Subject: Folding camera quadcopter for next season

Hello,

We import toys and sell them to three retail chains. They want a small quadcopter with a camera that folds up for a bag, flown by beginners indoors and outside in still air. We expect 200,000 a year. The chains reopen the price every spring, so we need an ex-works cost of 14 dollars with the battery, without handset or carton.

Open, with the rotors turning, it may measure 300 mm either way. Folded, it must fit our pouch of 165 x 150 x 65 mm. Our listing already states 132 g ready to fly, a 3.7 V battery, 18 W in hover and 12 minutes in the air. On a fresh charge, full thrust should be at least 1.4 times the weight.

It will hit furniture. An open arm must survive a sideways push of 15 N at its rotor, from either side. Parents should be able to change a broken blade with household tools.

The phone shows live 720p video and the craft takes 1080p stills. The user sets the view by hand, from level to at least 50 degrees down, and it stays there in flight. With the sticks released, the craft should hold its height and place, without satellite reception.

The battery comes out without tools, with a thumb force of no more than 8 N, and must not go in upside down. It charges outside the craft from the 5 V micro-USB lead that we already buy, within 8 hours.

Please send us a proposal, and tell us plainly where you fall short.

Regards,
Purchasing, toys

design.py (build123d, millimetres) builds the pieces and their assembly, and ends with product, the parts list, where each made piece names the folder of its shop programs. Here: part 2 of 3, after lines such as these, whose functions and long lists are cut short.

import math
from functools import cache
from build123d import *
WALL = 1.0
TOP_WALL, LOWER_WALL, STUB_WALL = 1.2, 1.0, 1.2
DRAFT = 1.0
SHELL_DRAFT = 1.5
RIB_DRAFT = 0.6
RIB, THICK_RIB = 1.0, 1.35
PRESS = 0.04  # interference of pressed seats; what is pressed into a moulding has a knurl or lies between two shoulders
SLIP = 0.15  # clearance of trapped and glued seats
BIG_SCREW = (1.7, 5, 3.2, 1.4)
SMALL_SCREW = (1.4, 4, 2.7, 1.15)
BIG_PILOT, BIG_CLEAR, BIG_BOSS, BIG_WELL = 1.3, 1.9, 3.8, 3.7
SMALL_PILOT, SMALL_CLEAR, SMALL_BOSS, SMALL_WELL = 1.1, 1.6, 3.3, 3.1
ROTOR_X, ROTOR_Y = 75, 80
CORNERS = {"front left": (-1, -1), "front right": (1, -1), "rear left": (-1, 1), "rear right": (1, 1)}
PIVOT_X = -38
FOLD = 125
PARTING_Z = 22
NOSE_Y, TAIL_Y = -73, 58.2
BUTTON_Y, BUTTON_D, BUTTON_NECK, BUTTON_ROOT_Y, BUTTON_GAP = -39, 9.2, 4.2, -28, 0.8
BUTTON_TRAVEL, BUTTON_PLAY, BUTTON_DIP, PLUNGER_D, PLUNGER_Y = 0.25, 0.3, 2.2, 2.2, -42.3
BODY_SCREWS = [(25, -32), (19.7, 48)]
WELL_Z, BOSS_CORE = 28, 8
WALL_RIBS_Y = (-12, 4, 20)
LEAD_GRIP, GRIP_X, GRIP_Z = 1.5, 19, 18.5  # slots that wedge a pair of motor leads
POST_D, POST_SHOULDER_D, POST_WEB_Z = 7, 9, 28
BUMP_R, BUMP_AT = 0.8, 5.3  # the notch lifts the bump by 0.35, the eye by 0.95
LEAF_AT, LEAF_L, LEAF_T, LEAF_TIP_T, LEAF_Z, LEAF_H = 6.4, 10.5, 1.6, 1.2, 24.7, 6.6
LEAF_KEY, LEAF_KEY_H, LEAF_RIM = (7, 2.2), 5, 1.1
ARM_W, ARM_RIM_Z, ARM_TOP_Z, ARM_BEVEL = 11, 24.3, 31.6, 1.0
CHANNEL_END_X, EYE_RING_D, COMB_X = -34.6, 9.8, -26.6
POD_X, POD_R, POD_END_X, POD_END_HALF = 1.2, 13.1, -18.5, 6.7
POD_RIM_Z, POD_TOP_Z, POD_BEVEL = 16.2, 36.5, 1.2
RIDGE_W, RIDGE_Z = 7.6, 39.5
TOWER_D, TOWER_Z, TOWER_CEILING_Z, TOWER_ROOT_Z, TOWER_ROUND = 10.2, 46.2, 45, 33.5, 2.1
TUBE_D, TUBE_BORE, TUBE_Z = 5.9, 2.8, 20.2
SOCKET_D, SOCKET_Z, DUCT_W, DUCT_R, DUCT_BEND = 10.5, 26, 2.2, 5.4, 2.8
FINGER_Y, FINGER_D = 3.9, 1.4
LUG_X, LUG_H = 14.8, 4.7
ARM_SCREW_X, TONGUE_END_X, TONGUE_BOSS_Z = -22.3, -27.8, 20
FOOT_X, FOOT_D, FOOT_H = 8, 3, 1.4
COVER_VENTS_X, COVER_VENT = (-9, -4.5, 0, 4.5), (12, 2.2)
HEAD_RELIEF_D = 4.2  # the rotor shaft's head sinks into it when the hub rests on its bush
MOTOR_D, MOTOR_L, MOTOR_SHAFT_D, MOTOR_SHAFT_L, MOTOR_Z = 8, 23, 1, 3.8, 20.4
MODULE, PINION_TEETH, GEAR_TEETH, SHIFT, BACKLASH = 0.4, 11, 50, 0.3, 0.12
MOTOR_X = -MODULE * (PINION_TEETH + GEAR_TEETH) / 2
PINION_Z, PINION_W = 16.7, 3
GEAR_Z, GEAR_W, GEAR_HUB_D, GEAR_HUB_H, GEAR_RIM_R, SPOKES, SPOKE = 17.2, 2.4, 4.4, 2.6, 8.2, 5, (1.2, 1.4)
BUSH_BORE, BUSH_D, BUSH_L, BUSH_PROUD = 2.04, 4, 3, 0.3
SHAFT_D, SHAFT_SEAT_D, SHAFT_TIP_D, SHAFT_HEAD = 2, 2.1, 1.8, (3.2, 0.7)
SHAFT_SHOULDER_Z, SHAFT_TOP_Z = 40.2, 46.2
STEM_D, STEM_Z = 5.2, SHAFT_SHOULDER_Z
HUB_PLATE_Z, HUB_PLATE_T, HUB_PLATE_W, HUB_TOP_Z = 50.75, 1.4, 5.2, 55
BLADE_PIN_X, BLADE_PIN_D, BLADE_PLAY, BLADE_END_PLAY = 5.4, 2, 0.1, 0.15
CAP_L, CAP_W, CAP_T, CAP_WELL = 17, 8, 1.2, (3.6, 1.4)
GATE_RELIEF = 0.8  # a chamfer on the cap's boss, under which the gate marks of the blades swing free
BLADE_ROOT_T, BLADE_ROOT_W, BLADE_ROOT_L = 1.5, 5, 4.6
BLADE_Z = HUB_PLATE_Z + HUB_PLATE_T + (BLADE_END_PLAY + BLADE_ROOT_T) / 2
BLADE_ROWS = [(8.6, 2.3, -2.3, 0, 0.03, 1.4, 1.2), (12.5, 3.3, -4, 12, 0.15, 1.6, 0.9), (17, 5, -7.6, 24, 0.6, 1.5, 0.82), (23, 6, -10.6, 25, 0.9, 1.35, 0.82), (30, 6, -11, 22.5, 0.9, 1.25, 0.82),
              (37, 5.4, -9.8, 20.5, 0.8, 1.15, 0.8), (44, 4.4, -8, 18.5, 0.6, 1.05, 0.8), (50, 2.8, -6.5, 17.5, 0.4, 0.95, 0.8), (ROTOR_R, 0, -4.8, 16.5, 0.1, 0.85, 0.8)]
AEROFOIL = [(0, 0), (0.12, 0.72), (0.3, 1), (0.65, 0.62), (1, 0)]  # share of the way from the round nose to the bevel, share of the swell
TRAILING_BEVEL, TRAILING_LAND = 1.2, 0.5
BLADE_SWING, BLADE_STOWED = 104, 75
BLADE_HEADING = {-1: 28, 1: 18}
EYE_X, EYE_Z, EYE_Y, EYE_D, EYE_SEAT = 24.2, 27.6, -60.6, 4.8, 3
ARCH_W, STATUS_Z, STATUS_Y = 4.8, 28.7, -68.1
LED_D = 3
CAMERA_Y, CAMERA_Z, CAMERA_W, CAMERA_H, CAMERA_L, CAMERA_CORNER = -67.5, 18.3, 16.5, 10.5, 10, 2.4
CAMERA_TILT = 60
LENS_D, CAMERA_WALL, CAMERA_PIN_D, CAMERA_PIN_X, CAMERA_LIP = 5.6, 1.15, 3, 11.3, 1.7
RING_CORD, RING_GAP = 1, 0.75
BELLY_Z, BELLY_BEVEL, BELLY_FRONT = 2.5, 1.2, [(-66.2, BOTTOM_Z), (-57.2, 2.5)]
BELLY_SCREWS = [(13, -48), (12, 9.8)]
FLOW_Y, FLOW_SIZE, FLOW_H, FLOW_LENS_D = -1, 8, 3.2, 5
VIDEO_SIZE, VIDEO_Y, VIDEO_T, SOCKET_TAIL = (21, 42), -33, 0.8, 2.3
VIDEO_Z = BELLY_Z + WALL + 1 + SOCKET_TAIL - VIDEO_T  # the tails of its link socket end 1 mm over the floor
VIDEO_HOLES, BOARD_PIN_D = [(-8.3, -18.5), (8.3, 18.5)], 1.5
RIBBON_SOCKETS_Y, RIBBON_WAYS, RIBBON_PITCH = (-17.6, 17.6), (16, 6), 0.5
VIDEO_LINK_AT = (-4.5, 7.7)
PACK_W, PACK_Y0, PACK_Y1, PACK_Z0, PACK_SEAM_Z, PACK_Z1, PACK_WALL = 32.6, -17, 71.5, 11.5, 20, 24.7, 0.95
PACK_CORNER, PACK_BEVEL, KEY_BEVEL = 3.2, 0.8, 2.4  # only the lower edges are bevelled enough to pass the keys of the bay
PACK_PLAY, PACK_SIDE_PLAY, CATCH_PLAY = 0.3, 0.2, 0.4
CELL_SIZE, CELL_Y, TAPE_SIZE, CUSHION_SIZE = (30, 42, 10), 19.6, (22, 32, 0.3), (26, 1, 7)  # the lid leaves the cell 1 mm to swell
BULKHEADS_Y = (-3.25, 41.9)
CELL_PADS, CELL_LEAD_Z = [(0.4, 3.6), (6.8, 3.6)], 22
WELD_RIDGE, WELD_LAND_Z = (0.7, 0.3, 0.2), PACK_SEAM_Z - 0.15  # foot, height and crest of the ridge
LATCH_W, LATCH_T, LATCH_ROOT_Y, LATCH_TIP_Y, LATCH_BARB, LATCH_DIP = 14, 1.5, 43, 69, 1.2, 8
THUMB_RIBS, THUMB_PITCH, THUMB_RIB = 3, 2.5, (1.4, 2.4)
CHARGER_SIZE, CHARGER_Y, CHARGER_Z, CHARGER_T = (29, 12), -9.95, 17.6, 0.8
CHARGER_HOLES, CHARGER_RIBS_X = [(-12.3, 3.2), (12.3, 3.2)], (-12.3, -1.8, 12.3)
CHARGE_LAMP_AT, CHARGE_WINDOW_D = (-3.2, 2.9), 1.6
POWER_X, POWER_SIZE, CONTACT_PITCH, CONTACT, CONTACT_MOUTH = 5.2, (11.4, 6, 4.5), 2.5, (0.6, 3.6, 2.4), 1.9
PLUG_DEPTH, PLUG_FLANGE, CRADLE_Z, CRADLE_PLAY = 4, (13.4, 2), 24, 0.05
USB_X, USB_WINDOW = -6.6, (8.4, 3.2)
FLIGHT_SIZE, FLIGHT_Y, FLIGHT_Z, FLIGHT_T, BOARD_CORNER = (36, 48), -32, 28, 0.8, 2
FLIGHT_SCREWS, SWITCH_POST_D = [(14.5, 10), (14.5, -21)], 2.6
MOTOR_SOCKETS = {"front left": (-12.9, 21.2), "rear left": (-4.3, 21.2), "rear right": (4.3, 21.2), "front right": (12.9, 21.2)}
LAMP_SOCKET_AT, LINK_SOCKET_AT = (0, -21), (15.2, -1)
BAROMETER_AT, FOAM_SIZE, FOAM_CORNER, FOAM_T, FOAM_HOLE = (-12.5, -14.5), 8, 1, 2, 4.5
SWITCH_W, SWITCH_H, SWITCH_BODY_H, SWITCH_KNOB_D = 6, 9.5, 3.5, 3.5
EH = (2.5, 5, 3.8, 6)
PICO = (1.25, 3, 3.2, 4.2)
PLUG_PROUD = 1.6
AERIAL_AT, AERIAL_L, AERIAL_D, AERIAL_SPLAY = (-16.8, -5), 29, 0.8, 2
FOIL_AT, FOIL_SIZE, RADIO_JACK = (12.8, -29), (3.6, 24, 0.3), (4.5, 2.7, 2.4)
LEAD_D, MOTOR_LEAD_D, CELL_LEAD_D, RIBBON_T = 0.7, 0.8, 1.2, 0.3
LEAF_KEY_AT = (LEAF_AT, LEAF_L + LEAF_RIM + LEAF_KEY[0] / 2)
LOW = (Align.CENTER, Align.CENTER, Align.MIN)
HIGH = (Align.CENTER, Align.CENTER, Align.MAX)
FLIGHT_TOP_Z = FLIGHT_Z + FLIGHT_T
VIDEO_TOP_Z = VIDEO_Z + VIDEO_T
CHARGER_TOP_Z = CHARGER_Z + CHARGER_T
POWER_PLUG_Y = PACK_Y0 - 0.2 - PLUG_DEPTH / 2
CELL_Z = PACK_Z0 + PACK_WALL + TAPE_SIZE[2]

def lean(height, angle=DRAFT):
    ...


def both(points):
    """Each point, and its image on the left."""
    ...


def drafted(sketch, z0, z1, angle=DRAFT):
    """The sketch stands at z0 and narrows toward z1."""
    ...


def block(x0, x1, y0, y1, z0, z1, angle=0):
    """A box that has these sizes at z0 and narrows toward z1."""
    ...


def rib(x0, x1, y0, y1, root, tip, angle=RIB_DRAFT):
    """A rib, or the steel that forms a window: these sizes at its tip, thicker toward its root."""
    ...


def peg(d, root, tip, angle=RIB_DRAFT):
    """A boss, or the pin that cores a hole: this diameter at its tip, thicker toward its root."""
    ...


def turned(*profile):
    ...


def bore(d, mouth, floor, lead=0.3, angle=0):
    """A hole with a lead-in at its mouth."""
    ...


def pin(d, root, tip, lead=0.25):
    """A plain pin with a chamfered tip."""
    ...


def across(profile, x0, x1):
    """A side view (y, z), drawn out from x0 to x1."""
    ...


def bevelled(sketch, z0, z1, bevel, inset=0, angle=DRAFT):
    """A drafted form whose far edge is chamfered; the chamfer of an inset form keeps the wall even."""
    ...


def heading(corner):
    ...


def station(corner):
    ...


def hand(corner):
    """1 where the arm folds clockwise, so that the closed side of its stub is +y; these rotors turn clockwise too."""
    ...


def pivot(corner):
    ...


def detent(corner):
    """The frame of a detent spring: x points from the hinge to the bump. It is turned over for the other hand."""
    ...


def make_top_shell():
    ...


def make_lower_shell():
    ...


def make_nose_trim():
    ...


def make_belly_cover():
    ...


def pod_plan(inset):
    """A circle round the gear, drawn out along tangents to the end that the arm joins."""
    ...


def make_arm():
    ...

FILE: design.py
def cover_step(x0, x1):
    """Where the gear cover climbs from the pod's rim to the arm's."""
    return block(x0, x1, 0.05 - ARM_W / 2, ARM_W / 2 - 0.05, POD_RIM_Z, ARM_RIM_Z, RIB_DRAFT)


@cache
def make_gear_cover():
    base = POD_RIM_Z - WALL
    with BuildPart() as cover:
        with BuildSketch(Plane.XY.offset(base)):
            add(pod_plan(0))
            with Locations((LUG_X, 0)):
                Circle(SMALL_BOSS / 2 + 0.1)
        extrude(amount=WALL)
        with BuildSketch(Plane.XY.offset(POD_RIM_Z)):  # spigot
            add(pod_plan(WALL + 0.1))
            add(pod_plan(WALL + 0.1 + RIB), mode=Mode.SUBTRACT)
            with Locations((LUG_X, 0), (POD_END_X, 0)):
                Rectangle(8, ARM_W + 2, mode=Mode.SUBTRACT)
        extrude(amount=1)
        add(cover_step(TONGUE_END_X, POD_END_X + WALL + 0.2))
        add(block(2 * TONGUE_END_X, POD_END_X, -ARM_W, ARM_W, POD_RIM_Z, ARM_RIM_Z - WALL, RIB_DRAFT), mode=Mode.SUBTRACT)
        with Locations((ARM_SCREW_X, 0)):
            add(peg(SMALL_WELL + 2 * RIB, ARM_RIM_Z - WALL, TONGUE_BOSS_Z))
            add(peg(SMALL_WELL, TONGUE_BOSS_Z, ARM_RIM_Z - WALL), mode=Mode.SUBTRACT)
        with Locations((MOTOR_X, FINGER_Y), (MOTOR_X, -FINGER_Y)):  # these keep the motor in its seat
            add(peg(FINGER_D, POD_RIM_Z, MOTOR_Z - 0.15))
        with Locations((FOOT_X, 0)):
            add(peg(FOOT_D - 0.8, base, base - FOOT_H, 15))
        with Locations((ARM_SCREW_X, 0), (LUG_X, 0)):
            Cylinder(SMALL_CLEAR / 2, 2 * ARM_TOP_Z, mode=Mode.SUBTRACT)
        with BuildSketch(Plane.XY.offset(base)):  # cooling air
            with Locations(*[(x, 0) for x in COVER_VENTS_X]):
                SlotOverall(*COVER_VENT, rotation=90)
            Circle(HEAD_RELIEF_D / 2)
        extrude(amount=WALL, mode=Mode.SUBTRACT)
    return cover.part


@cache
def make_detent_spring():
    """A tapered leaf of 13 N/mm, drawn into its notch by its preload. It lets go at about 50 mN m, or 85 with friction"""
    inner = LEAF_AT - LEAF_T / 2
    with BuildPart() as spring:
        with BuildSketch():
            Polygon((BUMP_AT, -BUMP_R), (inner + LEAF_TIP_T, -BUMP_R), (inner + LEAF_T, LEAF_L + 0.5), (inner, LEAF_L + 0.5), (inner, BUMP_R), (BUMP_AT, BUMP_R), align=None)
            with Locations((BUMP_AT, 0)):
                Circle(BUMP_R)
            with Locations(LEAF_KEY_AT):
                SlotOverall(*(size + 2 * LEAF_RIM for size in LEAF_KEY), rotation=90)
                SlotOverall(*(size - PRESS / 2 for size in LEAF_KEY), rotation=90, mode=Mode.SUBTRACT)
        extrude(amount=LEAF_H / 2, both=True)
    return spring.part


def teeth(count, shift):
    """Involute teeth of 20 degrees, one of them on +x."""
    pressure, pitch = math.radians(20), MODULE * count / 2
    base, tip, root = pitch * math.cos(pressure), pitch + MODULE * (1 + shift - 0.05), pitch - MODULE * (1.25 - shift)
    involute = lambda r: math.tan(a := math.acos(min(base / r, 1))) - a
    thick = MODULE * (math.pi / 2 + 2 * shift * math.tan(pressure)) - BACKLASH / 2
    half = lambda r: thick / (2 * pitch) + involute(pitch) - involute(r)
    start, step = max(base, root), 2 * math.pi / count
    at = lambda r, a: (r * math.cos(a), r * math.sin(a))
    with BuildSketch() as sketch:
        with BuildLine():
            for a in (k * step for k in range(count)):
                for way in (-1, 1):
                    ThreePointArc(*[at(r, a + way * half(r)) for r in (start, (start + tip) / 2, tip)])
                    if root < start:
                        Line(at(root, a + way * half(start)), at(start, a + way * half(start)))
                Line(at(tip, a - half(tip)), at(tip, a + half(tip)))
                Line(at(root, a + half(start)), at(root, a + step - half(start)))
        make_face()
    return sketch.sketch


@cache
def make_pinion():
    with BuildPart() as pinion:
        extrude(teeth(PINION_TEETH, SHIFT), amount=PINION_W, dir=(0, 0, 1))
        add(bore(MOTOR_SHAFT_D - PRESS / 2, PINION_W, 0, 0.15), mode=Mode.SUBTRACT)
    return pinion.part


@cache
def make_gear():
    with BuildPart() as gear:
        extrude(teeth(GEAR_TEETH, -SHIFT), amount=GEAR_W, dir=(0, 0, 1))
        Cylinder(GEAR_RIM_R, GEAR_W, align=LOW, mode=Mode.SUBTRACT)
        with PolarLocations(GEAR_RIM_R / 2 + 0.5, SPOKES):
            Box(GEAR_RIM_R - 0.5, *SPOKE, align=LOW)
        Cylinder(GEAR_HUB_D / 2, GEAR_HUB_H, align=LOW)
        add(bore(SHAFT_SEAT_D - PRESS, 0, GEAR_HUB_H, 0.2), mode=Mode.SUBTRACT)
    return gear.part


def shaft_profile(journal=SHAFT_D):
    head, seat_top, r = GEAR_Z - SHAFT_HEAD[1], GEAR_Z + GEAR_HUB_H - 0.2, SHAFT_TIP_D / 2
    step = [(SHAFT_SEAT_D / 2, seat_top), (journal / 2, seat_top)] if journal < SHAFT_SEAT_D else []
    return [(0, head), (SHAFT_HEAD[0] / 2 - 0.2, head), (SHAFT_HEAD[0] / 2, head + 0.2), (SHAFT_HEAD[0] / 2, GEAR_Z), (SHAFT_SEAT_D / 2, GEAR_Z), *step,
            (journal / 2, SHAFT_SHOULDER_Z - 0.4), (r, SHAFT_SHOULDER_Z), (r, SHAFT_TOP_Z - 0.3), (r - 0.2, SHAFT_TOP_Z), (0, SHAFT_TOP_Z)]


@cache
def make_rotor_shaft():
    """Knurled for the gear and for the hub. The upper knurl is small enough to pass the bushes"""
    with BuildPart() as shaft:
        with BuildSketch(Plane.XZ):
            Polygon(*shaft_profile(), align=None)
        revolve(axis=Axis.Z)
    return shaft.part


@cache
def make_hub():
    seat, deck = HUB_TOP_Z - CAP_WELL[1] - WALL, HUB_PLATE_Z + HUB_PLATE_T
    with BuildPart() as hub:
        add(peg(STEM_D, HUB_PLATE_Z, STEM_Z))
        with BuildSketch(Plane.XY.offset(HUB_PLATE_Z)):
            SlotCenterToCenter(2 * BLADE_PIN_X, HUB_PLATE_W)
            Circle(STEM_D / 2 + 0.3)
        extrude(amount=HUB_PLATE_T)
        add(peg(STEM_D - 0.4, deck, seat, 0))
        with Locations(*both([(BLADE_PIN_X, 0)])):  # they pass right through the cap, which they locate
            add(pin(BLADE_PIN_D, deck, HUB_TOP_Z, 0.15))
        add(bore(SHAFT_TIP_D - 0.03, STEM_Z, SHAFT_TOP_Z), mode=Mode.SUBTRACT)
        add(bore(SMALL_PILOT, seat, seat - SMALL_SCREW[1] - 0.5, 0.2), mode=Mode.SUBTRACT)
    return hub.part


@cache
def make_hub_cap():
    with BuildPart() as cap:
        with BuildSketch(Plane.XY.offset(-CAP_T)) as lozenge:
            with BuildLine():
                for way in (-1, 1):
                    ThreePointArc((-CAP_L / 2 - 1, 0), (0, way * CAP_W / 2), (CAP_L / 2 + 1, 0))
            make_face()
            fillet(lozenge.vertices(), 1.5)
        extrude(amount=CAP_T, taper=12)
        add(peg(CAP_WELL[0] + 2 * RIB, -CAP_T, -CAP_WELL[1] - WALL))
        chamfer(cap.edges().group_by(Axis.Z)[0], GATE_RELIEF)
        add(peg(CAP_WELL[0], 0, -CAP_WELL[1], 3), mode=Mode.SUBTRACT)
        Hole(SMALL_CLEAR / 2)
        with Locations(*both([(BLADE_PIN_X, 0)])):
            add(bore(BLADE_PIN_D + BLADE_PLAY, -CAP_T, 0, 0.2), mode=Mode.SUBTRACT)
    return cap.part


def camber_point(row, share):
    """The middle of a blade's section, at this share of the chord from its nose."""
    _, lead, trail, pitch, camber = row[:5]
    y = lead + share * (trail - lead)
    return y, y * math.tan(math.radians(pitch)) + 4 * camber * share * (1 - share)


@cache
def make_blade_ccw():
    with BuildPart() as blade:
        for row in BLADE_ROWS:
            radius, lead, trail, pitch, _, thick, edge = row
            chord = (lead - trail) / math.cos(math.radians(pitch))
            nose, bevel = edge / 2 / chord, 1 - TRAILING_BEVEL / chord
            middle = [(*camber_point(row, nose + share * (bevel - nose)), edge + swell * (thick - edge)) for share, swell in AEROFOIL]
            upper, lower = ([(y, z + way * t / 2) for y, z, t in middle] for way in (1, -1))
            end_y, end_z = camber_point(row, 1)
            with BuildSketch(Plane.YZ.offset(radius - BLADE_PIN_X)):
                with BuildLine():
                    Spline(*upper)
                    Spline(*lower)
                    ThreePointArc(upper[0], camber_point(row, 0), lower[0])
                    Polyline(upper[-1], (end_y, end_z + TRAILING_LAND / 2), (end_y, end_z - TRAILING_LAND / 2), lower[-1])
                make_face()
        loft()
        with BuildSketch():
            Circle(BLADE_ROOT_W / 2)
            Rectangle(BLADE_ROOT_L, BLADE_ROOT_W, align=(Align.MIN, Align.CENTER))
            Circle(BLADE_PIN_D / 2 + BLADE_PLAY, mode=Mode.SUBTRACT)
        extrude(amount=BLADE_ROOT_T / 2, both=True)
    return blade.part


@cache
def make_blade_cw():
    with BuildPart() as blade:
        add(make_blade_ccw())
        mirror(about=Plane.XZ, mode=Mode.REPLACE)
    return blade.part


# Camera head. Its z is the line of sight, and its origin lies on the pivot.


def camera_plan(inset):
    with BuildSketch() as sketch:
        RectangleRounded(CAMERA_W - 2 * inset, CAMERA_H - 2 * inset, CAMERA_CORNER - inset)
    return sketch.sketch


def half_pins(way):
    with BuildPart() as pins:
        with Locations(Rot(0, 90, 0)):
            Cylinder(CAMERA_PIN_D / 2, 2 * CAMERA_PIN_X)
        chamfer(pins.edges().filter_by(GeomType.CIRCLE), 0.3)
        split(bisect_by=Plane.XY, keep=Keep.TOP if way > 0 else Keep.BOTTOM)
    return pins.part


@cache
def make_camera_front():
    with BuildPart() as front:
        add(drafted(camera_plan(0), 0, CAMERA_L))
        fillet(front.faces().sort_by(Axis.Z)[-1].edges(), 0.6)
        add(half_pins(1))
        add(drafted(camera_plan(CAMERA_WALL), 0, CAMERA_L - WALL), mode=Mode.SUBTRACT)
        for side in (-1, 1):  # seats of the module's board
            add(rib(side * 5, side * (CAMERA_W / 2 - 0.6), -RIB / 2, RIB / 2, CAMERA_L - WALL / 2, CAMERA_LIP + 0.8))
        add(bore(LENS_D + 2 * SLIP, CAMERA_L, CAMERA_L - WALL), mode=Mode.SUBTRACT)
    return front.part


@cache
def make_camera_back():
    with BuildPart() as room:
        add(drafted(camera_plan(CAMERA_WALL + RIB + SLIP), CAMERA_LIP, -CAMERA_H))
        with Locations(Rot(0, 90, 0)):
            Cylinder(CAMERA_H / 2 - WALL - 0.1, CAMERA_W, mode=Mode.INTERSECT)
    with BuildPart() as back:
        add(drafted(camera_plan(0), 0, -CAMERA_H / 2 - 1))
        with Locations(Rot(0, 90, 0)):
            Cylinder(CAMERA_H / 2 - 0.05, CAMERA_W + 2, mode=Mode.INTERSECT)
        add(half_pins(-1))
        add(bevelled(camera_plan(CAMERA_WALL + SLIP / 2), 0, CAMERA_LIP, 0.2, angle=0))
        add(room.part, mode=Mode.SUBTRACT)
        half = RIBBON_PITCH * (RIBBON_WAYS[0] + 2) / 2
        add(block(-half, half, -0.6, 0.6, 0, -CAMERA_H), mode=Mode.SUBTRACT)  # way of the ribbon
    return back.part


# Battery pack


def pack_plan(inset):
    with BuildSketch() as plan:
        with Locations((0, (PACK_Y0 + PACK_Y1) / 2)):
            RectangleRounded(PACK_W - 2 * inset, PACK_Y1 - PACK_Y0 - 2 * inset, PACK_CORNER - inset)
    return plan.sketch


def pack_skin(z, inset):
    return bevelled(pack_plan(inset), PACK_SEAM_Z, z + math.copysign(inset, PACK_SEAM_Z - z), KEY_BEVEL if z < PACK_SEAM_Z else PACK_BEVEL, inset)


def pack_windows():
    return [block(x - w / 2, x + w / 2, PACK_Y0 - 1, PACK_Y0 + 1.5, CHARGER_TOP_Z - 0.2, CHARGER_TOP_Z + h)
            for x, w, h in ((USB_X, *USB_WINDOW), (POWER_X, POWER_SIZE[0] + 0.4, POWER_SIZE[2] + 0.1))]


def bulkhead(y, root):
    return rib(-PACK_W, PACK_W, y - THICK_RIB / 2, y + THICK_RIB / 2, root, PACK_SEAM_Z)


def weld_land(z0, z1):
    """The tray's rim and the top of its rear bulkhead, which the lid is welded to."""
    with BuildPart() as land:
        add(drafted(pack_plan(-0.1), z0, z1, 0))
        add(drafted(pack_plan(PACK_WALL + 0.05), z0, z1, 0), mode=Mode.SUBTRACT)
        add(block(-PACK_W / 2, PACK_W / 2, BULKHEADS_Y[1] - RIB, BULKHEADS_Y[1] + THICK_RIB / 2 + 0.05, z0, z1))
    return land.part


def make_tray_as_moulded():
    """An energy director stands on the land. The ultrasonic weld melts it, and spreads it into a film that brings the land up to the seam, as the finished tray has it."""
    (width, height, crest), middle, y = WELD_RIDGE, PACK_WALL / 2, BULKHEADS_Y[1]
    flank, top = math.degrees(math.atan2(width - crest, 2 * height)), WELD_LAND_Z + height
    with BuildPart() as ridge:
        add(drafted(pack_plan(middle - width / 2), WELD_LAND_Z, top, flank))
        add(drafted(pack_plan(middle + crest / 2), top, WELD_LAND_Z, flank), mode=Mode.SUBTRACT)
        add(block(1.5 - PACK_W / 2, PACK_W / 2 - 1.5, y - RIB / 2, y + RIB / 2, WELD_LAND_Z, top, flank))
        add(pack_windows(), mode=Mode.SUBTRACT)
    with BuildPart() as tray:
        add(make_battery_tray())
        add(weld_land(WELD_LAND_Z, PACK_SEAM_Z), mode=Mode.SUBTRACT)
        add(ridge.part)
    return tray.part


def thumb_ribs_y():
    return [LATCH_TIP_Y - THUMB_RIB[0] / 2 - k * THUMB_PITCH for k in range(THUMB_RIBS)]


@cache
def make_battery_tray():
    """Two bulkheads shut the cell in. The front one also takes the push of the plugs on the charger board."""
    floor, side_x, front, tab_z = PACK_Z0 + PACK_WALL / 2, PACK_W / 2 - PACK_WALL, BULKHEADS_Y[0], PACK_SEAM_Z + 1.5
    behind = BULKHEADS_Y[1] + THICK_RIB / 2 + 0.08
    with BuildPart() as fittings:
        for y in BULKHEADS_Y:
            add(bulkhead(y, floor))
        for x in CHARGER_RIBS_X:
            add(rib(x - RIB / 2, x + RIB / 2, PACK_Y0, front, floor, CHARGER_Z))
        with Locations(*[(x, CHARGER_Y + y) for x, y in CHARGER_HOLES]):
            add(peg(BOARD_PIN_D + 0.9, floor, CHARGER_Z))
            add(pin(BOARD_PIN_D - SLIP, CHARGER_Z, CHARGER_TOP_Z, 0.15))
        for side in (-1, 1):
            add(rib(side * (side_x - 1.5), side * PACK_W, BULKHEADS_Y[1], behind + RIB, floor, PACK_SEAM_Z))
            add(rib(side * 10, side * (10 + RIB), PACK_Y1 - PACK_WALL - 1.5, PACK_Y1, floor, PACK_SEAM_Z))
        add(pack_skin(PACK_Z0, PACK_WALL / 2), mode=Mode.INTERSECT)
    with BuildPart() as tray:
        add(pack_skin(PACK_Z0, 0))
        add(pack_skin(PACK_Z0, PACK_WALL), mode=Mode.SUBTRACT)
        add(pack_windows(), mode=Mode.SUBTRACT)
        add(fittings.part)
        for side in (-1, 1):  # these locate the lid; the cell's leads pass between the two cheeks of the front bulkhead
            inner = CELL_PADS[side > 0][0] + side * CELL_LEAD_D
            add(block(inner, side * (side_x - 0.08), front - THICK_RIB / 2, front + THICK_RIB / 2, PACK_SEAM_Z, PACK_Z1 - PACK_WALL - 0.4, DRAFT))
            add(block(side * (side_x - 1.4), side * (side_x - 0.08), behind, behind + RIB, PACK_SEAM_Z, tab_z, DRAFT))
            add(block(side * 10, side * (10 + RIB), PACK_Y1 - PACK_WALL - 1.4, PACK_Y1 - PACK_WALL - 0.08, PACK_SEAM_Z, tab_z, DRAFT))
        with Locations((0, LATCH_TIP_Y - 1.2)):  # this keeps a thumb from bending the latch too far
            add(peg(2.2, floor, PACK_Z1 - LATCH_T - lean(LATCH_TIP_Y - LATCH_ROOT_Y, LATCH_DIP)))
        for y in thumb_ribs_y():  # grip for the finger that lies under the thumb
            add(block(-LATCH_W / 2, LATCH_W / 2, y - 2, y - 2 + RIB, PACK_Z0, PACK_Z0 - 0.4, 15))
    return tray.part


@cache
def make_battery_lid():
    """The latch is rooted in the rear bulkhead, and dips into the empty room behind it. About 4 N free it."""
    catch_y = TAIL_Y - TOP_WALL - lean(PACK_Z1 + LATCH_BARB - PARTING_Z, SHELL_DRAFT) - CATCH_PLAY
    with BuildPart() as wall:
        add(bulkhead(BULKHEADS_Y[1], PACK_Z1))
        add(pack_skin(PACK_Z1, PACK_WALL / 2), mode=Mode.INTERSECT)
    with BuildPart() as lid:
        add(pack_skin(PACK_Z1, 0))
        add(pack_skin(PACK_Z1, PACK_WALL), mode=Mode.SUBTRACT)
        add(pack_windows(), mode=Mode.SUBTRACT)
        add(wall.part)
        with Locations(*[(x, CHARGER_Y + y) for x, y in CHARGER_HOLES]):  # these hold the board down
            add(peg(BOARD_PIN_D + 0.7, PACK_Z1 - PACK_WALL / 2, CHARGER_TOP_Z + 0.05))
        with BuildSketch(Plane.XY.offset(PACK_Z1)):
            with Locations((0, LATCH_ROOT_Y)):
                Rectangle(LATCH_W + 2 * WALL, LATCH_TIP_Y + WALL - LATCH_ROOT_Y, align=(Align.CENTER, Align.MIN))
            with Locations((CHARGE_LAMP_AT[0], CHARGER_Y + CHARGE_LAMP_AT[1])):
                Circle(CHARGE_WINDOW_D / 2)
        extrude(amount=-PACK_WALL, mode=Mode.SUBTRACT)
        add(block(-LATCH_W / 2, LATCH_W / 2, BULKHEADS_Y[1], LATCH_TIP_Y, PACK_Z1, PACK_Z1 - LATCH_T))
        barb = [(catch_y - 4.5, PACK_Z1), (catch_y, PACK_Z1), (catch_y, PACK_Z1 + LATCH_BARB), (catch_y - 0.5, PACK_Z1 + LATCH_BARB)]
        add(across(barb, 1 - LATCH_W / 2, LATCH_W / 2 - 1))
        for y in thumb_ribs_y():
            add(block(-LATCH_W / 2, LATCH_W / 2, y - THUMB_RIB[0] / 2, y + THUMB_RIB[0] / 2, PACK_Z1, PACK_Z1 + THUMB_RIB[1], 5))
    return lid.part


# Boards and foam


def board(size, thickness, holes):
    with BuildPart() as plate:
        with BuildSketch():
            RectangleRounded(*size, BOARD_CORNER)
            for x, y, d in holes:
                with Locations((x, y)):
                    Circle(d / 2, mode=Mode.SUBTRACT)
        extrude(amount=thickness)
    return plate.part


FLIGHT_HOLES = [(x, y, BIG_CLEAR) for x, y in both(FLIGHT_SCREWS)]


def make_flight_board():
    return board(FLIGHT_SIZE, FLIGHT_T, FLIGHT_HOLES)


def make_video_board():
    return board(VIDEO_SIZE, VIDEO_T, [(x, y, BOARD_PIN_D) for x, y in VIDEO_HOLES])


def make_charger_board():
    return board(CHARGER_SIZE, CHARGER_T, [(x, y, BOARD_PIN_D) for x, y in CHARGER_HOLES])


def make_barometer_foam():
    with BuildPart() as foam:
        with BuildSketch():
            RectangleRounded(FOAM_SIZE, FOAM_SIZE, FOAM_CORNER)
        extrude(amount=FOAM_T)
    return foam.part


def make_barometer_collar():
    """It stands round the barometer and carries the pad that keeps the rotors' wash off it."""
    with BuildPart() as collar:
        add(make_barometer_foam())
        Hole(FOAM_HOLE / 2)
    return collar.part


# Bought parts


def make_screw(d, length, head_d, head_h):
    with BuildPart() as screw:
        add(turned((0, -length), (0.15, -length), (d / 2, 0.8 * d - length), (d / 2, 0), (head_d / 2, 0), (head_d / 2, 0.58 * head_h), (0.34 * head_d, head_h), (0, head_h)))
        with Locations((0, 0, head_h)):
            for turn in (0, 90):
                Box(0.55 * head_d, 0.12 * head_d, head_h, rotation=(0, 0, turn), mode=Mode.SUBTRACT)
    return screw.part


def make_motor_can():
    with BuildPart() as can:
        Cylinder(MOTOR_D / 2, MOTOR_L, align=HIGH)
        fillet(can.edges().group_by(Axis.Z)[-1], 0.4)
        Cylinder(1.5, 0.5, align=LOW)
        with Locations((0, 0, -MOTOR_L)):
            Cylinder(MOTOR_D / 2 - 0.5, 0.8, mode=Mode.SUBTRACT)
        with Locations((0, 0, 0.5)):
            Cylinder(MOTOR_SHAFT_D / 2 + 0.03, MOTOR_L - 1.5, align=HIGH, mode=Mode.SUBTRACT)
    return can.part


def make_motor_shaft():
    return pin(MOTOR_SHAFT_D, 3 - MOTOR_L, MOTOR_SHAFT_L, 0.1)


def make_bush():
    with BuildPart() as bush:
        Cylinder(BUSH_D / 2, BUSH_L, align=LOW)
        Hole(BUSH_BORE / 2)
        chamfer(bush.edges().filter_by(GeomType.CIRCLE), 0.15)
    return bush.part


def make_led():
    with BuildPart() as led:
        Cylinder(LED_D / 2, 5.15, align=LOW)
        fillet(led.edges().group_by(Axis.Z)[-1], LED_D / 2 - 0.1)
        Cylinder(1.9, 1, align=LOW)
        with Locations(*both([(1.25, 0)])):
            Box(0.5, 0.5, 4, align=HIGH)
    return led.part


def make_friction_ring():
    with BuildPart() as ring:
        Torus((CAMERA_PIN_D + RING_CORD) / 2, RING_CORD / 2)
    return ring.part


def make_front_camera():
    with BuildPart() as camera:
        with BuildSketch():
            add(camera_plan(CAMERA_WALL + 0.2))
        extrude(amount=0.8)
        Box(7.5, 7.5, 4, align=LOW)
        Cylinder(LENS_D / 2, CAMERA_L - CAMERA_LIP - 0.3, align=LOW)
        with Locations((0, 0, CAMERA_L - CAMERA_LIP - 0.3)):
            Cone(0.9, LENS_D / 2 - 0.6, 0.6, align=HIGH, mode=Mode.SUBTRACT)
        with Locations((0, 0, CAMERA_L - CAMERA_LIP - 2.2)):
            Sphere(1.8)
    return camera.part


def make_flow_camera():
    with BuildPart() as camera:
        Box(FLOW_SIZE, FLOW_SIZE, FLOW_H, align=LOW)
        Cylinder(FLOW_LENS_D / 2, 1.6, align=HIGH)
        with Locations((0, 0, -1.6)):
            Cone(1.8, 0.8, 0.5, align=LOW, mode=Mode.SUBTRACT)
    return camera.part


def make_cell():
    with BuildPart() as cell:
        Box(*CELL_SIZE, align=LOW)
        fillet(cell.edges().filter_by(Axis.Y), 2.5)
    return cell.part


def make_foam_tape(size):
    with BuildPart() as tape:
        Box(*size, align=LOW)
    return tape.part


def make_switch_body():
    with BuildPart() as body:
        Box(SWITCH_W, SWITCH_W, SWITCH_BODY_H, align=LOW)
        with GridLocations(7, 4.5, 2, 2):
            Box(2, 0.7, 0.3, align=LOW)
        with Locations((0, 0, SWITCH_BODY_H)):
            Cylinder(SWITCH_KNOB_D / 2 + 0.1, 2.6, mode=Mode.SUBTRACT)
    return body.part


def make_switch_knob():
    return pin(SWITCH_KNOB_D, SWITCH_BODY_H - 0.8, SWITCH_H, 0.15)


def make_socket(family, ways):
    pitch, ends, depth, height = family
    length = pitch * (ways - 1) + ends
    with BuildPart() as socket:
        Box(length, depth, height, align=LOW)
        with Locations((0, 0, 1.2)):
            Box(length - 1, depth - 1, height, align=LOW, mode=Mode.SUBTRACT)
        with Locations((0, depth / 2, 1.2)):
            Box(1.2, 2, height, align=LOW, mode=Mode.SUBTRACT)  # keyway
    return socket.part


def make_plug(family, ways):
    pitch, ends, depth, height = family
    length = pitch * (ways - 1) + ends
    with BuildPart() as plug:
        with Locations((0, 0, 1.2)):
            Box(length - 1 + PRESS, depth - 1 + PRESS, height - 1.2, align=LOW)
        with Locations((0, depth / 2 - 0.5, 1.7)):
            Box(1, 0.8, height - 1.7, align=LOW)  # key
        with Locations((0, 0, height)):
            Box(length - 0.2, depth - 0.6, PLUG_PROUD, align=LOW)
    return plug.part


def make_ribbon_socket(ways):
    with BuildPart() as socket:
        Box(RIBBON_PITCH * ways + 4.1, 5.6, 2, align=LOW)
        with Locations((0, -2.8, 1)):
            Box(RIBBON_PITCH * ways + 0.6, 5, 0.4, mode=Mode.SUBTRACT)
    return socket.part


def make_radio_aerial():
    with BuildPart() as aerial:
        with BuildLine(Plane.YZ) as way:
            FilletPolyline((0, 0), (0, 3), (AERIAL_L, 3), radius=2)
        with BuildSketch():
            Circle(AERIAL_D / 2)
        sweep(path=way.line)
    return aerial.part


def make_foil_aerial():
    with BuildPart() as foil:
        Box(*FOIL_SIZE, align=LOW)
    return foil.part


def make_power_socket():
    """Its mouth lies on y = 0 and looks to -y. A funnel leads each blade between its two contact springs."""
    way = [(CONTACT_MOUTH / 2, 0), (CONTACT[0] / 2 + 0.01, 1.6), (CONTACT[0] / 2 + 0.01, 2.2), (CONTACT[0] / 2 + 0.2, CONTACT[1] + 0.5)]
    with BuildPart() as socket:
        Box(*POWER_SIZE, align=(Align.CENTER, Align.MIN, Align.MIN))
        with BuildSketch(Plane.XY.offset(POWER_SIZE[2] / 2)):
            with GridLocations(CONTACT_PITCH, 0, 4, 1):
                Polygon(*way, *[(-x, y) for x, y in reversed(way)], align=None)
        extrude(amount=CONTACT[2] / 2 + 0.4, both=True, mode=Mode.SUBTRACT)
    return socket.part


def make_power_plug():
    """It hangs under its board with its flange in the cradle, and its pointed blades look to +y."""
    drop = FLIGHT_Z - CHARGER_TOP_Z
    with BuildPart() as plug:
        Box(POWER_SIZE[0], PLUG_DEPTH, drop, align=HIGH)
        with Locations((0, (PLUG_FLANGE[1] - PLUG_DEPTH) / 2)):
            Box(*PLUG_FLANGE, drop, align=HIGH)
        with Locations((0, PLUG_DEPTH / 2, POWER_SIZE[2] / 2 - drop)):
            with GridLocations(CONTACT_PITCH, 0, 4, 1):
                Box(CONTACT[0], CONTACT[1] + 0.4, CONTACT[2], align=(Align.CENTER, Align.MIN, Align.CENTER))
        chamfer(plug.edges().group_by(Axis.Y)[-1], 0.22)
    return plug.part


# Places

UPSIDE_DOWN = Rot(180, 0, 0)
FORWARD = Rot(90, 0, 0)
CAMERA = Pos(0, CAMERA_Y, CAMERA_Z) * FORWARD
FLIGHT = Pos(0, FLIGHT_Y, FLIGHT_TOP_Z)
VIDEO = Pos(0, VIDEO_Y, VIDEO_TOP_Z)
SWITCH = Pos(0, PLUNGER_Y, FLIGHT_TOP_Z)
LINK_SOCKETS = [FLIGHT * Pos(*LINK_SOCKET_AT) * Rot(0, 0, 90), VIDEO * Pos(*VIDEO_LINK_AT)]
CLOCKWISE = [corner for corner in CORNERS if hand(corner) > 0]
ANTICLOCKWISE = [corner for corner in CORNERS if hand(corner) < 0]

def propeller(corner):
    side, end = CORNERS[corner]
    return Location((side * ROTOR_X, end * ROTOR_Y, 0), (0, 0, -side * BLADE_HEADING[end]))


def blade_places(corner):
    return [propeller(corner) * Rot(0, 0, turn) * Pos(BLADE_PIN_X, 0, BLADE_Z) for turn in (0, 180)]


def motor(corner):
    return station(corner) * Pos(MOTOR_X, 0, MOTOR_Z) * UPSIDE_DOWN


def spot(place, x=0, y=0, z=0):
    return [round(v, 3) for v in (place * Pos(x, y, z)).position]


def route(body, place, *points):
    """Points of a cable on one body, each (x, y, z, way) in the frame given."""
    return [[body, spot(place, x, y, z), spot(Location((0, 0, 0), place.orientation), *way)] for x, y, z, way in points]


UP, DOWN, AFT, FORE = (0, 0, 1), (0, 0, -1), (0, 1, 0), (0, -1, 0)
HERE = Location()


def motor_lead(corner, pole):
    """From the brush cap down the duct, through the arm's comb, round the hinge post, over an arch of slack to its grip, and on to its plug.
    Folding winds 12 mm of it on to the post; the arch holds half as much again. The plus lead, pole 1, ends on the socket's first pin."""
    (side, end), k, o = CORNERS[corner], hand(corner), pole * MOTOR_LEAD_D / 2
    bend = DUCT_BEND - MOTOR_LEAD_D / 2
    duct, top, comb = MOTOR_X - DUCT_R + MOTOR_LEAD_D / 2 + 0.05, TOWER_CEILING_Z - MOTOR_LEAD_D / 2 - 0.05, ARM_W / 2 - STUB_WALL - LEAD_GRIP / 2
    x, y, z = spot(FLIGHT, *MOTOR_SOCKETS[corner], EH[3] + PLUG_PROUD)
    x -= pole * EH[0] / 2
    back, s = (-1, 0, 0), side * o
    in_arm = route(f"{corner} arm", station(corner), (MOTOR_X + 2, o, MOTOR_Z + MOTOR_L + 0.1, (-1, 0, 0.6)), (duct + bend, o, top, back), (duct, o, top - bend, DOWN), (duct, o, 30, DOWN),
                   (ARM_SCREW_X + 2.7, k * 1.7 + o, 26.8, (-1, 0.9 * k, -0.2)), (COMB_X + 2, k * comb + o, 26.5, back), (COMB_X - 1, k * comb + o, 26.4, back),
                   (PIVOT_X + 6.6, k * 3.3 + o, 25.1, (-1, 0, -0.7)), (PIVOT_X + 3.6, k * 4.2 + o, 22.9, (-1, 0.55 * k, -0.4)))
    in_stub = route("frame", pivot(corner), (-1, k * 5.5 + o, 22.2, back), (-14, k * 4.6 + o, 22.4, (-1, 0, 0.1)))
    grip_y, grip = (WALL_RIBS_Y[0], AFT) if end < 0 else (WALL_RIBS_Y[-1], FORE)
    grip_x, grip_z = side * GRIP_X - o, GRIP_Z + 0.8
    if end < 0:
        slack = [(side * 24, -50.5 + s, 27, (-0.3 * side, 0, 1)), (side * 23 - o, -45, 36, AFT), (side * 22 - o, -40, 27, DOWN), (side * 20 - o, -33, 18.5, AFT)]
        over = [(side * 19.6 - o, -6, 26, UP), (side * 18.5 - o, -6, 35, (-0.3 * side, 0, 1)), (x + side * 1.5, y + 2.6, z + 3.6 + o, (-0.5 * side, -1, 0))]
    else:
        slack = [(side * 23.8 - o, 44, 24.5, (0, -1, 1)), (side * 20.5 - o, 41, 31, (-0.3 * side, -0.2, 1)), (side * 18.5 - o, 35, 36.5, FORE), (side * 18.5 - o, 29.5, 27, DOWN)]
        over = [(side * 17.8 - o, 12, 25.5, (-0.3 * side, -0.7, 1)), (side * 9 - o, 2, 37, (-0.6 * side, -1, 0.6)), (x, y + 3.2, z + 3.4, FORE)]
    in_body = route("frame", HERE, *slack, (grip_x, grip_y + end * 2, grip_z, grip), (grip_x, grip_y - end, grip_z, grip), *over, (x, y, z, DOWN))
    colours = ("red", "blue") if k > 0 else ("white", "black")
    return {"d": MOTOR_LEAD_D, "finish": f"{colours[pole < 0]} plastic", "through": in_arm + in_stub + in_body}


def lamp_lead(way):
    """Ways 0 and 1 serve the left eye, 2 and 3 the status lamp, 4 and 5 the right eye."""
    side, pole = way // 2 - 1, 1 - 2 * (way % 2)
    x, y, z = spot(FLIGHT, LAMP_SOCKET_AT[0] + (way - 2.5) * PICO[0], LAMP_SOCKET_AT[1], PICO[3] + PLUG_PROUD)
    if side:
        points = [(side * EYE_X, EYE_Y + 4, EYE_Z + 1.25 * pole, AFT), (side * 19, y + 2 + pole / 2, 34 + pole, (-side, 0, 0.8)), (x + side * 4, y, z + 4 + pole / 2, (-side, 0, 0))]
    else:
        points = [(-1.25 * pole, STATUS_Y + 4, STATUS_Z, AFT), (x, y - 5.5, z - 1, (0, 0.2, 1)), (x, y - 2.7, z + 2.8, AFT)]
    return {"d": LEAD_D, "finish": "red plastic" if pole > 0 else "black plastic", "through": route("frame", HERE, *points, (x, y, z, DOWN))}


def link_lead(way, colour):
    """Up through the floor's window, round a service loop under the flight board, and over its edge. The loop lets the belly drop 25 mm."""
    o, top = (way - 1.5) * PICO[0], PICO[3] + PLUG_PROUD
    (x1, y1, z1), (x0, y0, z0) = (spot(place, o, 0, top) for place in LINK_SOCKETS)
    lift = 0.7 * o
    points = [(x0, y0, z0, UP), (x0 - 6, y0 - 4, 17.5 - lift, (-1, -0.8, 0)), (-17, -39, 17.5 - lift, FORE), (-6, -48, 19 - lift, (1, -0.1, 0)), (7, -44 + o / 2, 21 - lift, (1, 1, 0.1)),
              (x1 + 1, y1, FLIGHT_Z - 3.6, (1, 0, 0)), (x1 + 4.6, y1, FLIGHT_Z, UP), (x1 + 4.6, y1, z1, UP), (x1 + 2.3, y1, z1 + 2.3, (-1, 0, 0)), (x1, y1, z1, DOWN)]
    return {"d": LEAD_D, "finish": f"{colour} plastic", "through": route("frame", HERE, *points)}


def cell_lead(pad, colour):
    x, y = pad[0], CHARGER_Y + pad[1]
    return {"d": CELL_LEAD_D, "finish": f"{colour} plastic", "through": route("battery", HERE, (x, CELL_Y - CELL_SIZE[1] / 2, CELL_LEAD_Z, FORE), (x, y, CHARGER_TOP_Z, DOWN))}


def parked(corner):
    """The turn of a rotor that sets its hub square to the arm."""
    side, end = CORNERS[corner]
    return round(-hand(corner) * (heading(corner) + 90 + side * BLADE_HEADING[end])) % 180


def stowed(corner, k):
    """The swing of a blade that lays it back over the arm of a parked rotor."""
    side, end = CORNERS[corner]
    now = -side * BLADE_HEADING[end] - hand(corner) * parked(corner) + 180 * k
    return math.copysign(BLADE_STOWED, math.sin(math.radians(heading(corner) + 180 - now)))


def copies(name, *numbers):
    return [f"{name}-{n}" for n in numbers]


def put(names, way=None, travel=30):
    return {"put": names if isinstance(names, list) else [names], **({"from": list(way), "travel": travel} if way else {})}


if __name__ == "__main__":
    big_screw, small_screw, bush, led = make_screw(*BIG_SCREW), make_screw(*SMALL_SCREW), make_bush(), make_led()
    ring = make_friction_ring()
    cw_can, cw_shaft, ccw_can, ccw_shaft = make_motor_can(), make_motor_shaft(), make_motor_can(), make_motor_shaft()
    motor_socket, motor_plug, link_socket, link_plug = make_socket(EH, 2), make_plug(EH, 2), make_socket(PICO, 4), make_plug(PICO, 4)
    assembly = Compound(children=[
        Location() * make_lower_shell(),  # Lower shell-1
        Location() * make_top_shell(),  # Top shell-1
        Location() * make_nose_trim(),  # Nose trim-1
        Location() * make_belly_cover(),  # Belly cover-1
        *[station(c) * make_arm() for c in CORNERS],  # Arm
        *[station(c) * make_gear_cover() for c in CORNERS],  # Gear cover
        *[detent(c) * Pos(0, 0, LEAF_Z + LEAF_H / 2) * Rot(90 - 90 * hand(c), 0, 0) * make_detent_spring() for c in CORNERS],  # Detent spring
        *[motor(c) * cw_can for c in CLOCKWISE],  # Motor can CW
        *[motor(c) * cw_shaft for c in CLOCKWISE],  # Motor shaft CW
        *[motor(c) * ccw_can for c in ANTICLOCKWISE],  # Motor can CCW
        *[motor(c) * ccw_shaft for c in ANTICLOCKWISE],  # Motor shaft CCW
        *[station(c) * Location((MOTOR_X, 0, PINION_Z), (0, 0, 180 / PINION_TEETH)) * make_pinion() for c in CORNERS],  # Pinion
        *[station(c) * Pos(0, 0, GEAR_Z) * make_gear() for c in CORNERS],  # Gear
        *[station(c) * make_rotor_shaft() for c in CORNERS],  # Rotor shaft
        *[station(c) * Pos(0, 0, z) * bush for c in CORNERS for z in (TUBE_Z - BUSH_PROUD, RIDGE_Z + BUSH_PROUD - BUSH_L)],  # Bush
        *[propeller(c) * make_hub() for c in CORNERS],  # Hub
        *[propeller(c) * Pos(0, 0, HUB_TOP_Z) * make_hub_cap() for c in CORNERS],  # Hub cap
        *[place * make_blade_cw() for c in CLOCKWISE for place in blade_places(c)],  # Blade CW
        *[place * make_blade_ccw() for c in ANTICLOCKWISE for place in blade_places(c)],  # Blade CCW
        *[propeller(c) * Pos(0, 0, HUB_TOP_Z - CAP_WELL[1]) * small_screw for c in CORNERS],  # Cap screw
        *[station(c) * Pos(x, 0, z - WALL) * UPSIDE_DOWN * small_screw for c in CORNERS for x, z in ((LUG_X, POD_RIM_Z), (ARM_SCREW_X, ARM_RIM_Z))],  # Cover screw
        *[pivot(c) * Pos(0, 0, POST_WEB_Z - WALL) * UPSIDE_DOWN * big_screw for c in CORNERS],  # Shell screw
        *[Pos(x, y, WELL_Z - WALL) * UPSIDE_DOWN * big_screw for x, y in both(BODY_SCREWS)],  # Shell screw
        *[Pos(x, y, BELLY_Z) * UPSIDE_DOWN * big_screw for x, y in both(BELLY_SCREWS)],  # Belly screw
        *[FLIGHT * Pos(x, y) * big_screw for x, y in both(FLIGHT_SCREWS)],  # Board screw
        CAMERA * make_camera_front(),  # Camera front-1
        CAMERA * make_camera_back(),  # Camera back-1
        CAMERA * Pos(0, 0, CAMERA_LIP) * make_front_camera(),  # Front camera-1
        *[Location((x, CAMERA_Y, CAMERA_Z), (0, 90, 0)) * ring for x, in both([(CAMERA_W / 2 + RING_GAP / 2,)])],  # Friction ring
        Pos(0, FLOW_Y, BELLY_Z + WALL) * make_flow_camera(),  # Flow camera-1
        *[Pos(x, EYE_Y, EYE_Z) * FORWARD * Rot(0, 0, 90) * led for x, in both([(EYE_X,)])],  # Eye lamp
        Pos(0, STATUS_Y, STATUS_Z) * FORWARD * led,  # Status lamp-1
        Pos(0, FLIGHT_Y, FLIGHT_Z) * make_flight_board(),  # Flight board-1
        FLIGHT * Pos(*BAROMETER_AT) * make_barometer_collar(),  # Barometer collar-1
        FLIGHT * Pos(*BAROMETER_AT, FOAM_T) * make_barometer_foam(),  # Barometer foam-1
        SWITCH * make_switch_body(),  # Switch body-1
        SWITCH * make_switch_knob(),  # Switch knob-1
        *[FLIGHT * Pos(*MOTOR_SOCKETS[c]) * motor_socket for c in CORNERS],  # Motor socket
        *[FLIGHT * Pos(*MOTOR_SOCKETS[c]) * motor_plug for c in CORNERS],  # Motor plug
        FLIGHT * Pos(*LAMP_SOCKET_AT) * make_socket(PICO, 6),  # Lamp socket-1
        FLIGHT * Pos(*LAMP_SOCKET_AT) * make_plug(PICO, 6),  # Lamp plug-1
        *[place * link_socket for place in LINK_SOCKETS],  # Link socket
        *[place * link_plug for place in LINK_SOCKETS],  # Link plug
        Pos(POWER_X, POWER_PLUG_Y, FLIGHT_Z) * make_power_plug(),  # Power plug-1
        Pos(0, VIDEO_Y, VIDEO_Z) * make_video_board(),  # Video board-1
        VIDEO * Pos(0, RIBBON_SOCKETS_Y[0]) * make_ribbon_socket(RIBBON_WAYS[0]),  # Camera socket-1
        VIDEO * Pos(0, RIBBON_SOCKETS_Y[1]) * Rot(0, 0, 180) * make_ribbon_socket(RIBBON_WAYS[1]),  # Ribbon socket-1
        FLIGHT * Pos(*AERIAL_AT) * Rot(0, 0, AERIAL_SPLAY) * make_radio_aerial(),  # Radio aerial-1
        Pos(*FOIL_AT, BELLY_Z + WALL) * make_foil_aerial(),  # Video aerial-1
        Location() * make_battery_tray(),  # Battery tray-1
        Location() * make_battery_lid(),  # Battery lid-1
        Pos(0, CELL_Y, PACK_Z0 + PACK_WALL) * make_foam_tape(TAPE_SIZE),  # Cell tape-1
        Pos(0, CELL_Y - (CELL_SIZE[1] + CUSHION_SIZE[1]) / 2, CELL_Z) * make_foam_tape(CUSHION_SIZE),  # Cell cushion-1
        Pos(0, CELL_Y, CELL_Z) * make_cell(),  # Cell-1
        Pos(0, CHARGER_Y, CHARGER_Z) * make_charger_board(),  # Charger board-1
        Pos(POWER_X, PACK_Y0 + 0.2, CHARGER_TOP_Z) * make_power_socket(),  # Power socket-1
    ])

    NUMBER = {corner: n + 1 for n, corner in enumerate(CORNERS)}
    ALL = list(NUMBER.values())
    RATIO = GEAR_TEETH / PINION_TEETH
    BLACK, SWITCH_NAME = "#2b2b2d plastic", "tactile switch 6 x 6 x 9.5, surface mount, 1.6 N"
    # A motor's hand is seen on its shaft. Hung shaft down behind one spur stage, it is also its rotor's hand seen from above.
    MOTORS = {way: f"coreless motor 8 x 23 {way}, {leads} leads, knurled shaft 1, 3.7 V, 52000 rpm, 0.39 ohm" for way, leads in (("CW", "red and blue"), ("CCW", "white and black"))}
    handed = lambda name, c: f"{name} CW-{CLOCKWISE.index(c) + 1}" if hand(c) > 0 else f"{name} CCW-{ANTICLOCKWISE.index(c) + 1}"
    can, shaft = ({c: handed(name, c) for c in CORNERS} for name in ("Motor can", "Motor shaft"))
    pair = lambda name, n: copies(name, 2 * n - 1, 2 * n)
    blades = lambda c: pair("Blade CW", CLOCKWISE.index(c) + 1) if hand(c) > 0 else pair("Blade CCW", ANTICLOCKWISE.index(c) + 1)
    moulded = lambda folder, material="ABS", finish=BLACK: {"folder": folder, "material": material, "finish": finish}
    connector = lambda name, grams, finish="white plastic": {"bought": name, "material": "PA6 and brass", "finish": finish, "grams": grams}
    tapping = lambda size: {"bought": f"TAPPING {size[0]}x{size[1]}", "finish": "blackened steel"}
    every = lambda kind, value: {f"{c} {kind}": value(c) for c in CORNERS}
    ribbon_z, ribbon_y = VIDEO_TOP_Z + 1, VIDEO_Y + RIBBON_SOCKETS_Y[0] - 2
    jack = spot(VIDEO, *RADIO_JACK)

    product = {
        "name": "Folding camera quadcopter",
        "yearly": 200000,
        "pieces": {
            "Lower shell": moulded("lower_shell"),
            "Top shell": moulded("top_shell"),
            "Nose trim": moulded("nose_trim", finish="#e4e4e6 paint"),
            "Belly cover": moulded("belly_cover"),
            "Arm": moulded("arm"),
            "Gear cover": moulded("gear_cover"),
            "Detent spring": {**moulded("detent_spring", "acetal (POM)"), "flexible": True},
            "Pinion": moulded("pinion", "acetal (POM)", "white plastic"),
            "Gear": moulded("gear", "PA6", "white plastic"),
            "Rotor shaft": {"folder": "rotor_shaft", "material": "stainless steel 304", "finish": "steel"},
            "Hub": moulded("hub"),
            "Hub cap": moulded("hub_cap"),
            "Blade CW": moulded("blade_cw", "PP"),
            "Blade CCW": moulded("blade_ccw", "PP"),
            "Camera front": moulded("camera_front"),
            "Camera back": moulded("camera_back"),
            "Battery tray": moulded("battery_tray"),
            "Battery lid": moulded("battery_lid"),
            "Flight board": {"folder": "flight_board", "material": "FR4", "finish": "blue"},
            "Video board": {"folder": "video_board", "material": "FR4", "finish": "green"},
            "Charger board": {"folder": "charger_board", "material": "FR4", "finish": "green"},
            "Barometer collar": {"folder": "barometer_collar", "material": "foam", "finish": "black foam"},
            "Barometer foam": {"folder": "barometer_foam", "material": "foam", "finish": "black foam"},
            **{f"Motor can {way}": {"bought": name, "material": "steel, nickel plated", "finish": "nickel", "grams": 5.3} for way, name in MOTORS.items()},
            **{f"Motor shaft {way}": {"bought": name, "material": "stainless steel", "finish": "steel", "grams": 0.2} for way, name in MOTORS.items()},
            "Bush": {"bought": "sintered bronze bush 2 x 4 x 3", "material": "sintered bronze, oil-soaked", "finish": "bronze", "grams": 0.18},
            "Cap screw": tapping(SMALL_SCREW),
            "Cover screw": tapping(SMALL_SCREW),
            "Shell screw": tapping(BIG_SCREW),
            "Belly screw": tapping(BIG_SCREW),
            "Board screw": tapping(BIG_SCREW),
            "Friction ring": {"bought": "ORING 3x1", "material": "rubber NBR", "finish": "black rubber"},
            "Front camera": {"bought": "camera module 1080p with JPEG encoder, 8-bit parallel bus, 120 degree lens, 3.3 V 0.3 W, with ribbon", "material": "plastic and glass", "finish": "#101014 plastic", "grams": 0.7},
            "Flow camera": {"bought": "optical-flow camera module 8 x 8, SPI, 3.3 V 0.05 W, with ribbon", "material": "plastic and glass", "finish": "#101014 plastic", "grams": 0.3},
            "Eye lamp": {"bought": "LED 3", "finish": "clear"},
            "Status lamp": {"bought": "LED 3", "finish": "#15151a plastic"},
            "Switch body": {"bought": SWITCH_NAME, "material": "PA6", "finish": "black plastic", "grams": 0.25},
            "Switch knob": {"bought": SWITCH_NAME, "material": "POM", "finish": "grey plastic", "grams": 0.08},
            "Motor socket": connector("JST EH board socket, 2 ways, 3 A", 0.14),
            "Motor plug": connector("JST EH plug, 2 ways, 3 A", 0.1),
            "Lamp socket": connector("PicoBlade board socket, 6 ways, 1 A", 0.12),
            "Lamp plug": connector("PicoBlade plug, 6 ways, 1 A", 0.08),
            "Link socket": connector("PicoBlade board socket, 4 ways, 1 A", 0.09),
            "Link plug": connector("PicoBlade plug, 4 ways, 1 A", 0.06),
            "Camera socket": connector("FH12 ribbon socket, 16 ways, 0.5 mm pitch", 0.2),
            "Ribbon socket": connector("FH12 ribbon socket, 6 ways, 0.5 mm pitch", 0.1),
            "Power plug": connector("blade battery plug, right angle, flanged, 4 blades, 2.5 mm pitch, 7 A a blade", 0.7, "black plastic"),
            "Power socket": connector("blade battery socket, 4 ways, 2.5 mm pitch, 7 A a way", 0.45, "black plastic"),
            "Radio aerial": {"bought": "wire aerial 2.4 GHz, 31 mm", "material": "copper in PVC", "finish": "grey plastic", "grams": 0.05},
            "Video aerial": {"bought": "self-adhesive foil aerial 2.4 GHz with coaxial lead", "material": "polyimide", "finish": "black plastic", "grams": 0.15},
            "Cell": {"bought": "lithium polymer pouch cell 103040, 3.7 V, 1200 mAh, 15C, with protection board and its thermistor cut-out", "material": "foil pouch, lithium polymer", "finish": "silver foil", "grams": 24},
            "Cell tape": {"bought": "double-sided foam tape 22 x 32 x 0.3", "material": "foam", "finish": "white foam", "grams": 0.07},
            "Cell cushion": {"bought": "self-adhesive EVA foam tape 26 x 7 x 1", "material": "foam", "finish": "black foam", "grams": 0.03},
        },
        "bodies": {
            "frame": ["Lower shell-1", "Top shell-1"],
            **every("arm", lambda c: [f"{name}-{NUMBER[c]}" for name in ("Arm", "Gear cover")] + [can[c]] + pair("Bush", NUMBER[c]) + pair("Cover screw", NUMBER[c])),
            **every("rotor", lambda c: [f"{name}-{NUMBER[c]}" for name in ("Rotor shaft", "Gear", "Hub", "Hub cap", "Cap screw")]),
            **every("motor", lambda c: [shaft[c], f"Pinion-{NUMBER[c]}"]),
            **{f"{c} blade {k + 1}": [blades(c)[k]] for c in CORNERS for k in (0, 1)},
            "camera": ["Camera front-1", "Camera back-1", "Front camera-1"],
            "battery": ["Battery tray-1", "Battery lid-1", "Cell-1", "Cell tape-1", "Cell cushion-1", "Charger board-1", "Power socket-1"],
            "switch knob": ["Switch knob-1"],
        },
        # Trim, front camera, video board and charger board have no join: each is trapped between two mouldings.
        "joins": [
            *[[f"{a}-{n}", f"{b}-{n}", "press"] for n in ALL for a, b in (("Rotor shaft", "Gear"), ("Rotor shaft", "Hub"), ("Motor plug", "Motor socket"))],
            *[[*two, "press"] for c, n in NUMBER.items() for two in ((can[c], f"Arm-{n}"), (shaft[c], f"Pinion-{n}"))],
            *[[bush_, f"Arm-{n}", "press"] for n in ALL for bush_ in pair("Bush", n)],
            *[[spring, "Lower shell-1", "press"] for spring in copies("Detent spring", *ALL)],
            *[[lamp, "Nose trim-1", "glue"] for lamp in copies("Eye lamp", 1, 2)],
            *[[part, "Flight board-1", "solder"] for part in (*copies("Motor socket", *ALL), "Lamp socket-1", "Link socket-1", "Switch body-1", "Power plug-1", "Radio aerial-1")],
            *[[part, "Video board-1", "solder"] for part in ("Link socket-2", "Camera socket-1", "Ribbon socket-1")],
            *[[f"Link plug-{n}", f"Link socket-{n}", "press"] for n in (1, 2)],
            ["Lamp plug-1", "Lamp socket-1", "press"],
            ["Status lamp-1", "Lower shell-1", "glue"],
            ["Barometer collar-1", "Flight board-1", "glue"],
            ["Barometer foam-1", "Barometer collar-1", "glue"],
            ["Flow camera-1", "Belly cover-1", "glue"],
            ["Video aerial-1", "Belly cover-1", "glue"],
            ["Camera back-1", "Camera front-1", "glue"],
            ["Battery lid-1", "Battery tray-1", "weld"],
            ["Cell tape-1", "Battery tray-1", "glue"],
            ["Cell-1", "Cell tape-1", "glue"],
            ["Cell cushion-1", "Cell-1", "glue"],
            ["Power socket-1", "Charger board-1", "solder"],
        ],
        "joints": [
            *[{"name": f"{c} fold", "type": "hinge", "on": "frame", "moves": f"{c} arm", "at": spot(pivot(c), z=POST_WEB_Z), "axis": [0, 0, -hand(c)], "range": [0, FOLD],
               "holds_by": [f"Detent spring-{n}", f"Arm-{n}"]} for c, n in NUMBER.items()],
            *[{"name": f"{c} rotor", "type": "hinge", "on": f"{c} arm", "moves": f"{c} rotor", "at": spot(station(c), z=RIDGE_Z - 1), "axis": [0, 0, -hand(c)]} for c in CORNERS],
            *[{"name": f"{c} motor", "type": "hinge", "on": f"{c} arm", "moves": f"{c} motor", "at": spot(motor(c)), "axis": [0, 0, -hand(c)]} for c in CORNERS],
            *[{"name": f"{c} blade {k + 1}", "type": "hinge", "on": f"{c} rotor", "moves": f"{c} blade {k + 1}", "at": spot(place), "axis": [0, 0, 1], "range": [-BLADE_SWING, BLADE_SWING], "holds_by": "load"}
              for c in CORNERS for k, place in enumerate(blade_places(c))],
            {"name": "camera tilt", "type": "hinge", "on": "frame", "moves": "camera", "at": spot(CAMERA), "axis": [1, 0, 0], "range": [0, CAMERA_TILT], "holds_by": ["Friction ring-1", "Camera front-1"]},
            # The square barb of the latch catches 0.9 mm deep behind the tail wall, after 0.4 mm of play.
            {"name": "battery", "type": "slide", "on": "frame", "moves": "battery", "at": [0, CELL_Y, PACK_SEAM_Z], "axis": [0, 1, 0], "range": [0, TAIL_Y - PACK_Y0], "comes_out": True,
             "after": {"battery latch": LATCH_DIP}, "holds_by": ["Battery lid-1", "Top shell-1"]},
            {"name": "switch", "type": "slide", "on": "frame", "moves": "switch knob", "at": spot(SWITCH, z=SWITCH_H), "axis": [0, 0, -1], "range": [0, BUTTON_TRAVEL]},
        ],
        "followers": [{"joint": "switch", "between": ["Switch knob-1", "power button"], "toward": -1}],
        "limbs": [
            # Only the keyhole-shaped tongue bends; the corners of the roof that its box takes in stand still
            {"name": "power button", "of": "Top shell-1", "box": [[-BUTTON_D / 2 - 0.3, BUTTON_Y - BUTTON_D / 2 - 0.3, FLIGHT_TOP_Z + SWITCH_H], [BUTTON_D / 2 + 0.3, BUTTON_ROOT_Y, 46]],
             "at": [0, BUTTON_ROOT_Y, 44.3], "axis": [1, 0, 0], "range": [0, BUTTON_DIP]},
            {"name": "battery latch", "of": "Battery lid-1", "box": [[-LATCH_W / 2 - 0.3, LATCH_ROOT_Y, PACK_Z1 - LATCH_T - 0.3], [LATCH_W / 2 + 0.3, LATCH_TIP_Y + 0.3, PACK_Z1 + 3]],
             "at": [0, LATCH_ROOT_Y, PACK_Z1 - LATCH_T / 2], "axis": [-1, 0, 0], "range": [0, LATCH_DIP]},
        ],
        "stops": [
            *[{"joint": f"{c} fold", "at": at, "between": [f"Arm-{n}", "Top shell-1"]} for c, n in NUMBER.items() for at in (0, FOLD)],
            {"joint": "camera tilt", "at": 0, "between": ["Camera front-1", "Lower shell-1"]},
            {"joint": "camera tilt", "at": CAMERA_TILT, "between": ["Camera front-1", "Belly cover-1"]},
            {"joint": "battery latch", "at": LATCH_DIP, "between": ["battery latch", "Battery tray-1"]},
            {"joint": "battery", "at": 0, "between": ["Battery tray-1", "Lower shell-1"]},
        ],
        "bends": [[f"Detent spring-{n}", f"Arm-{n}"] for n in ALL],
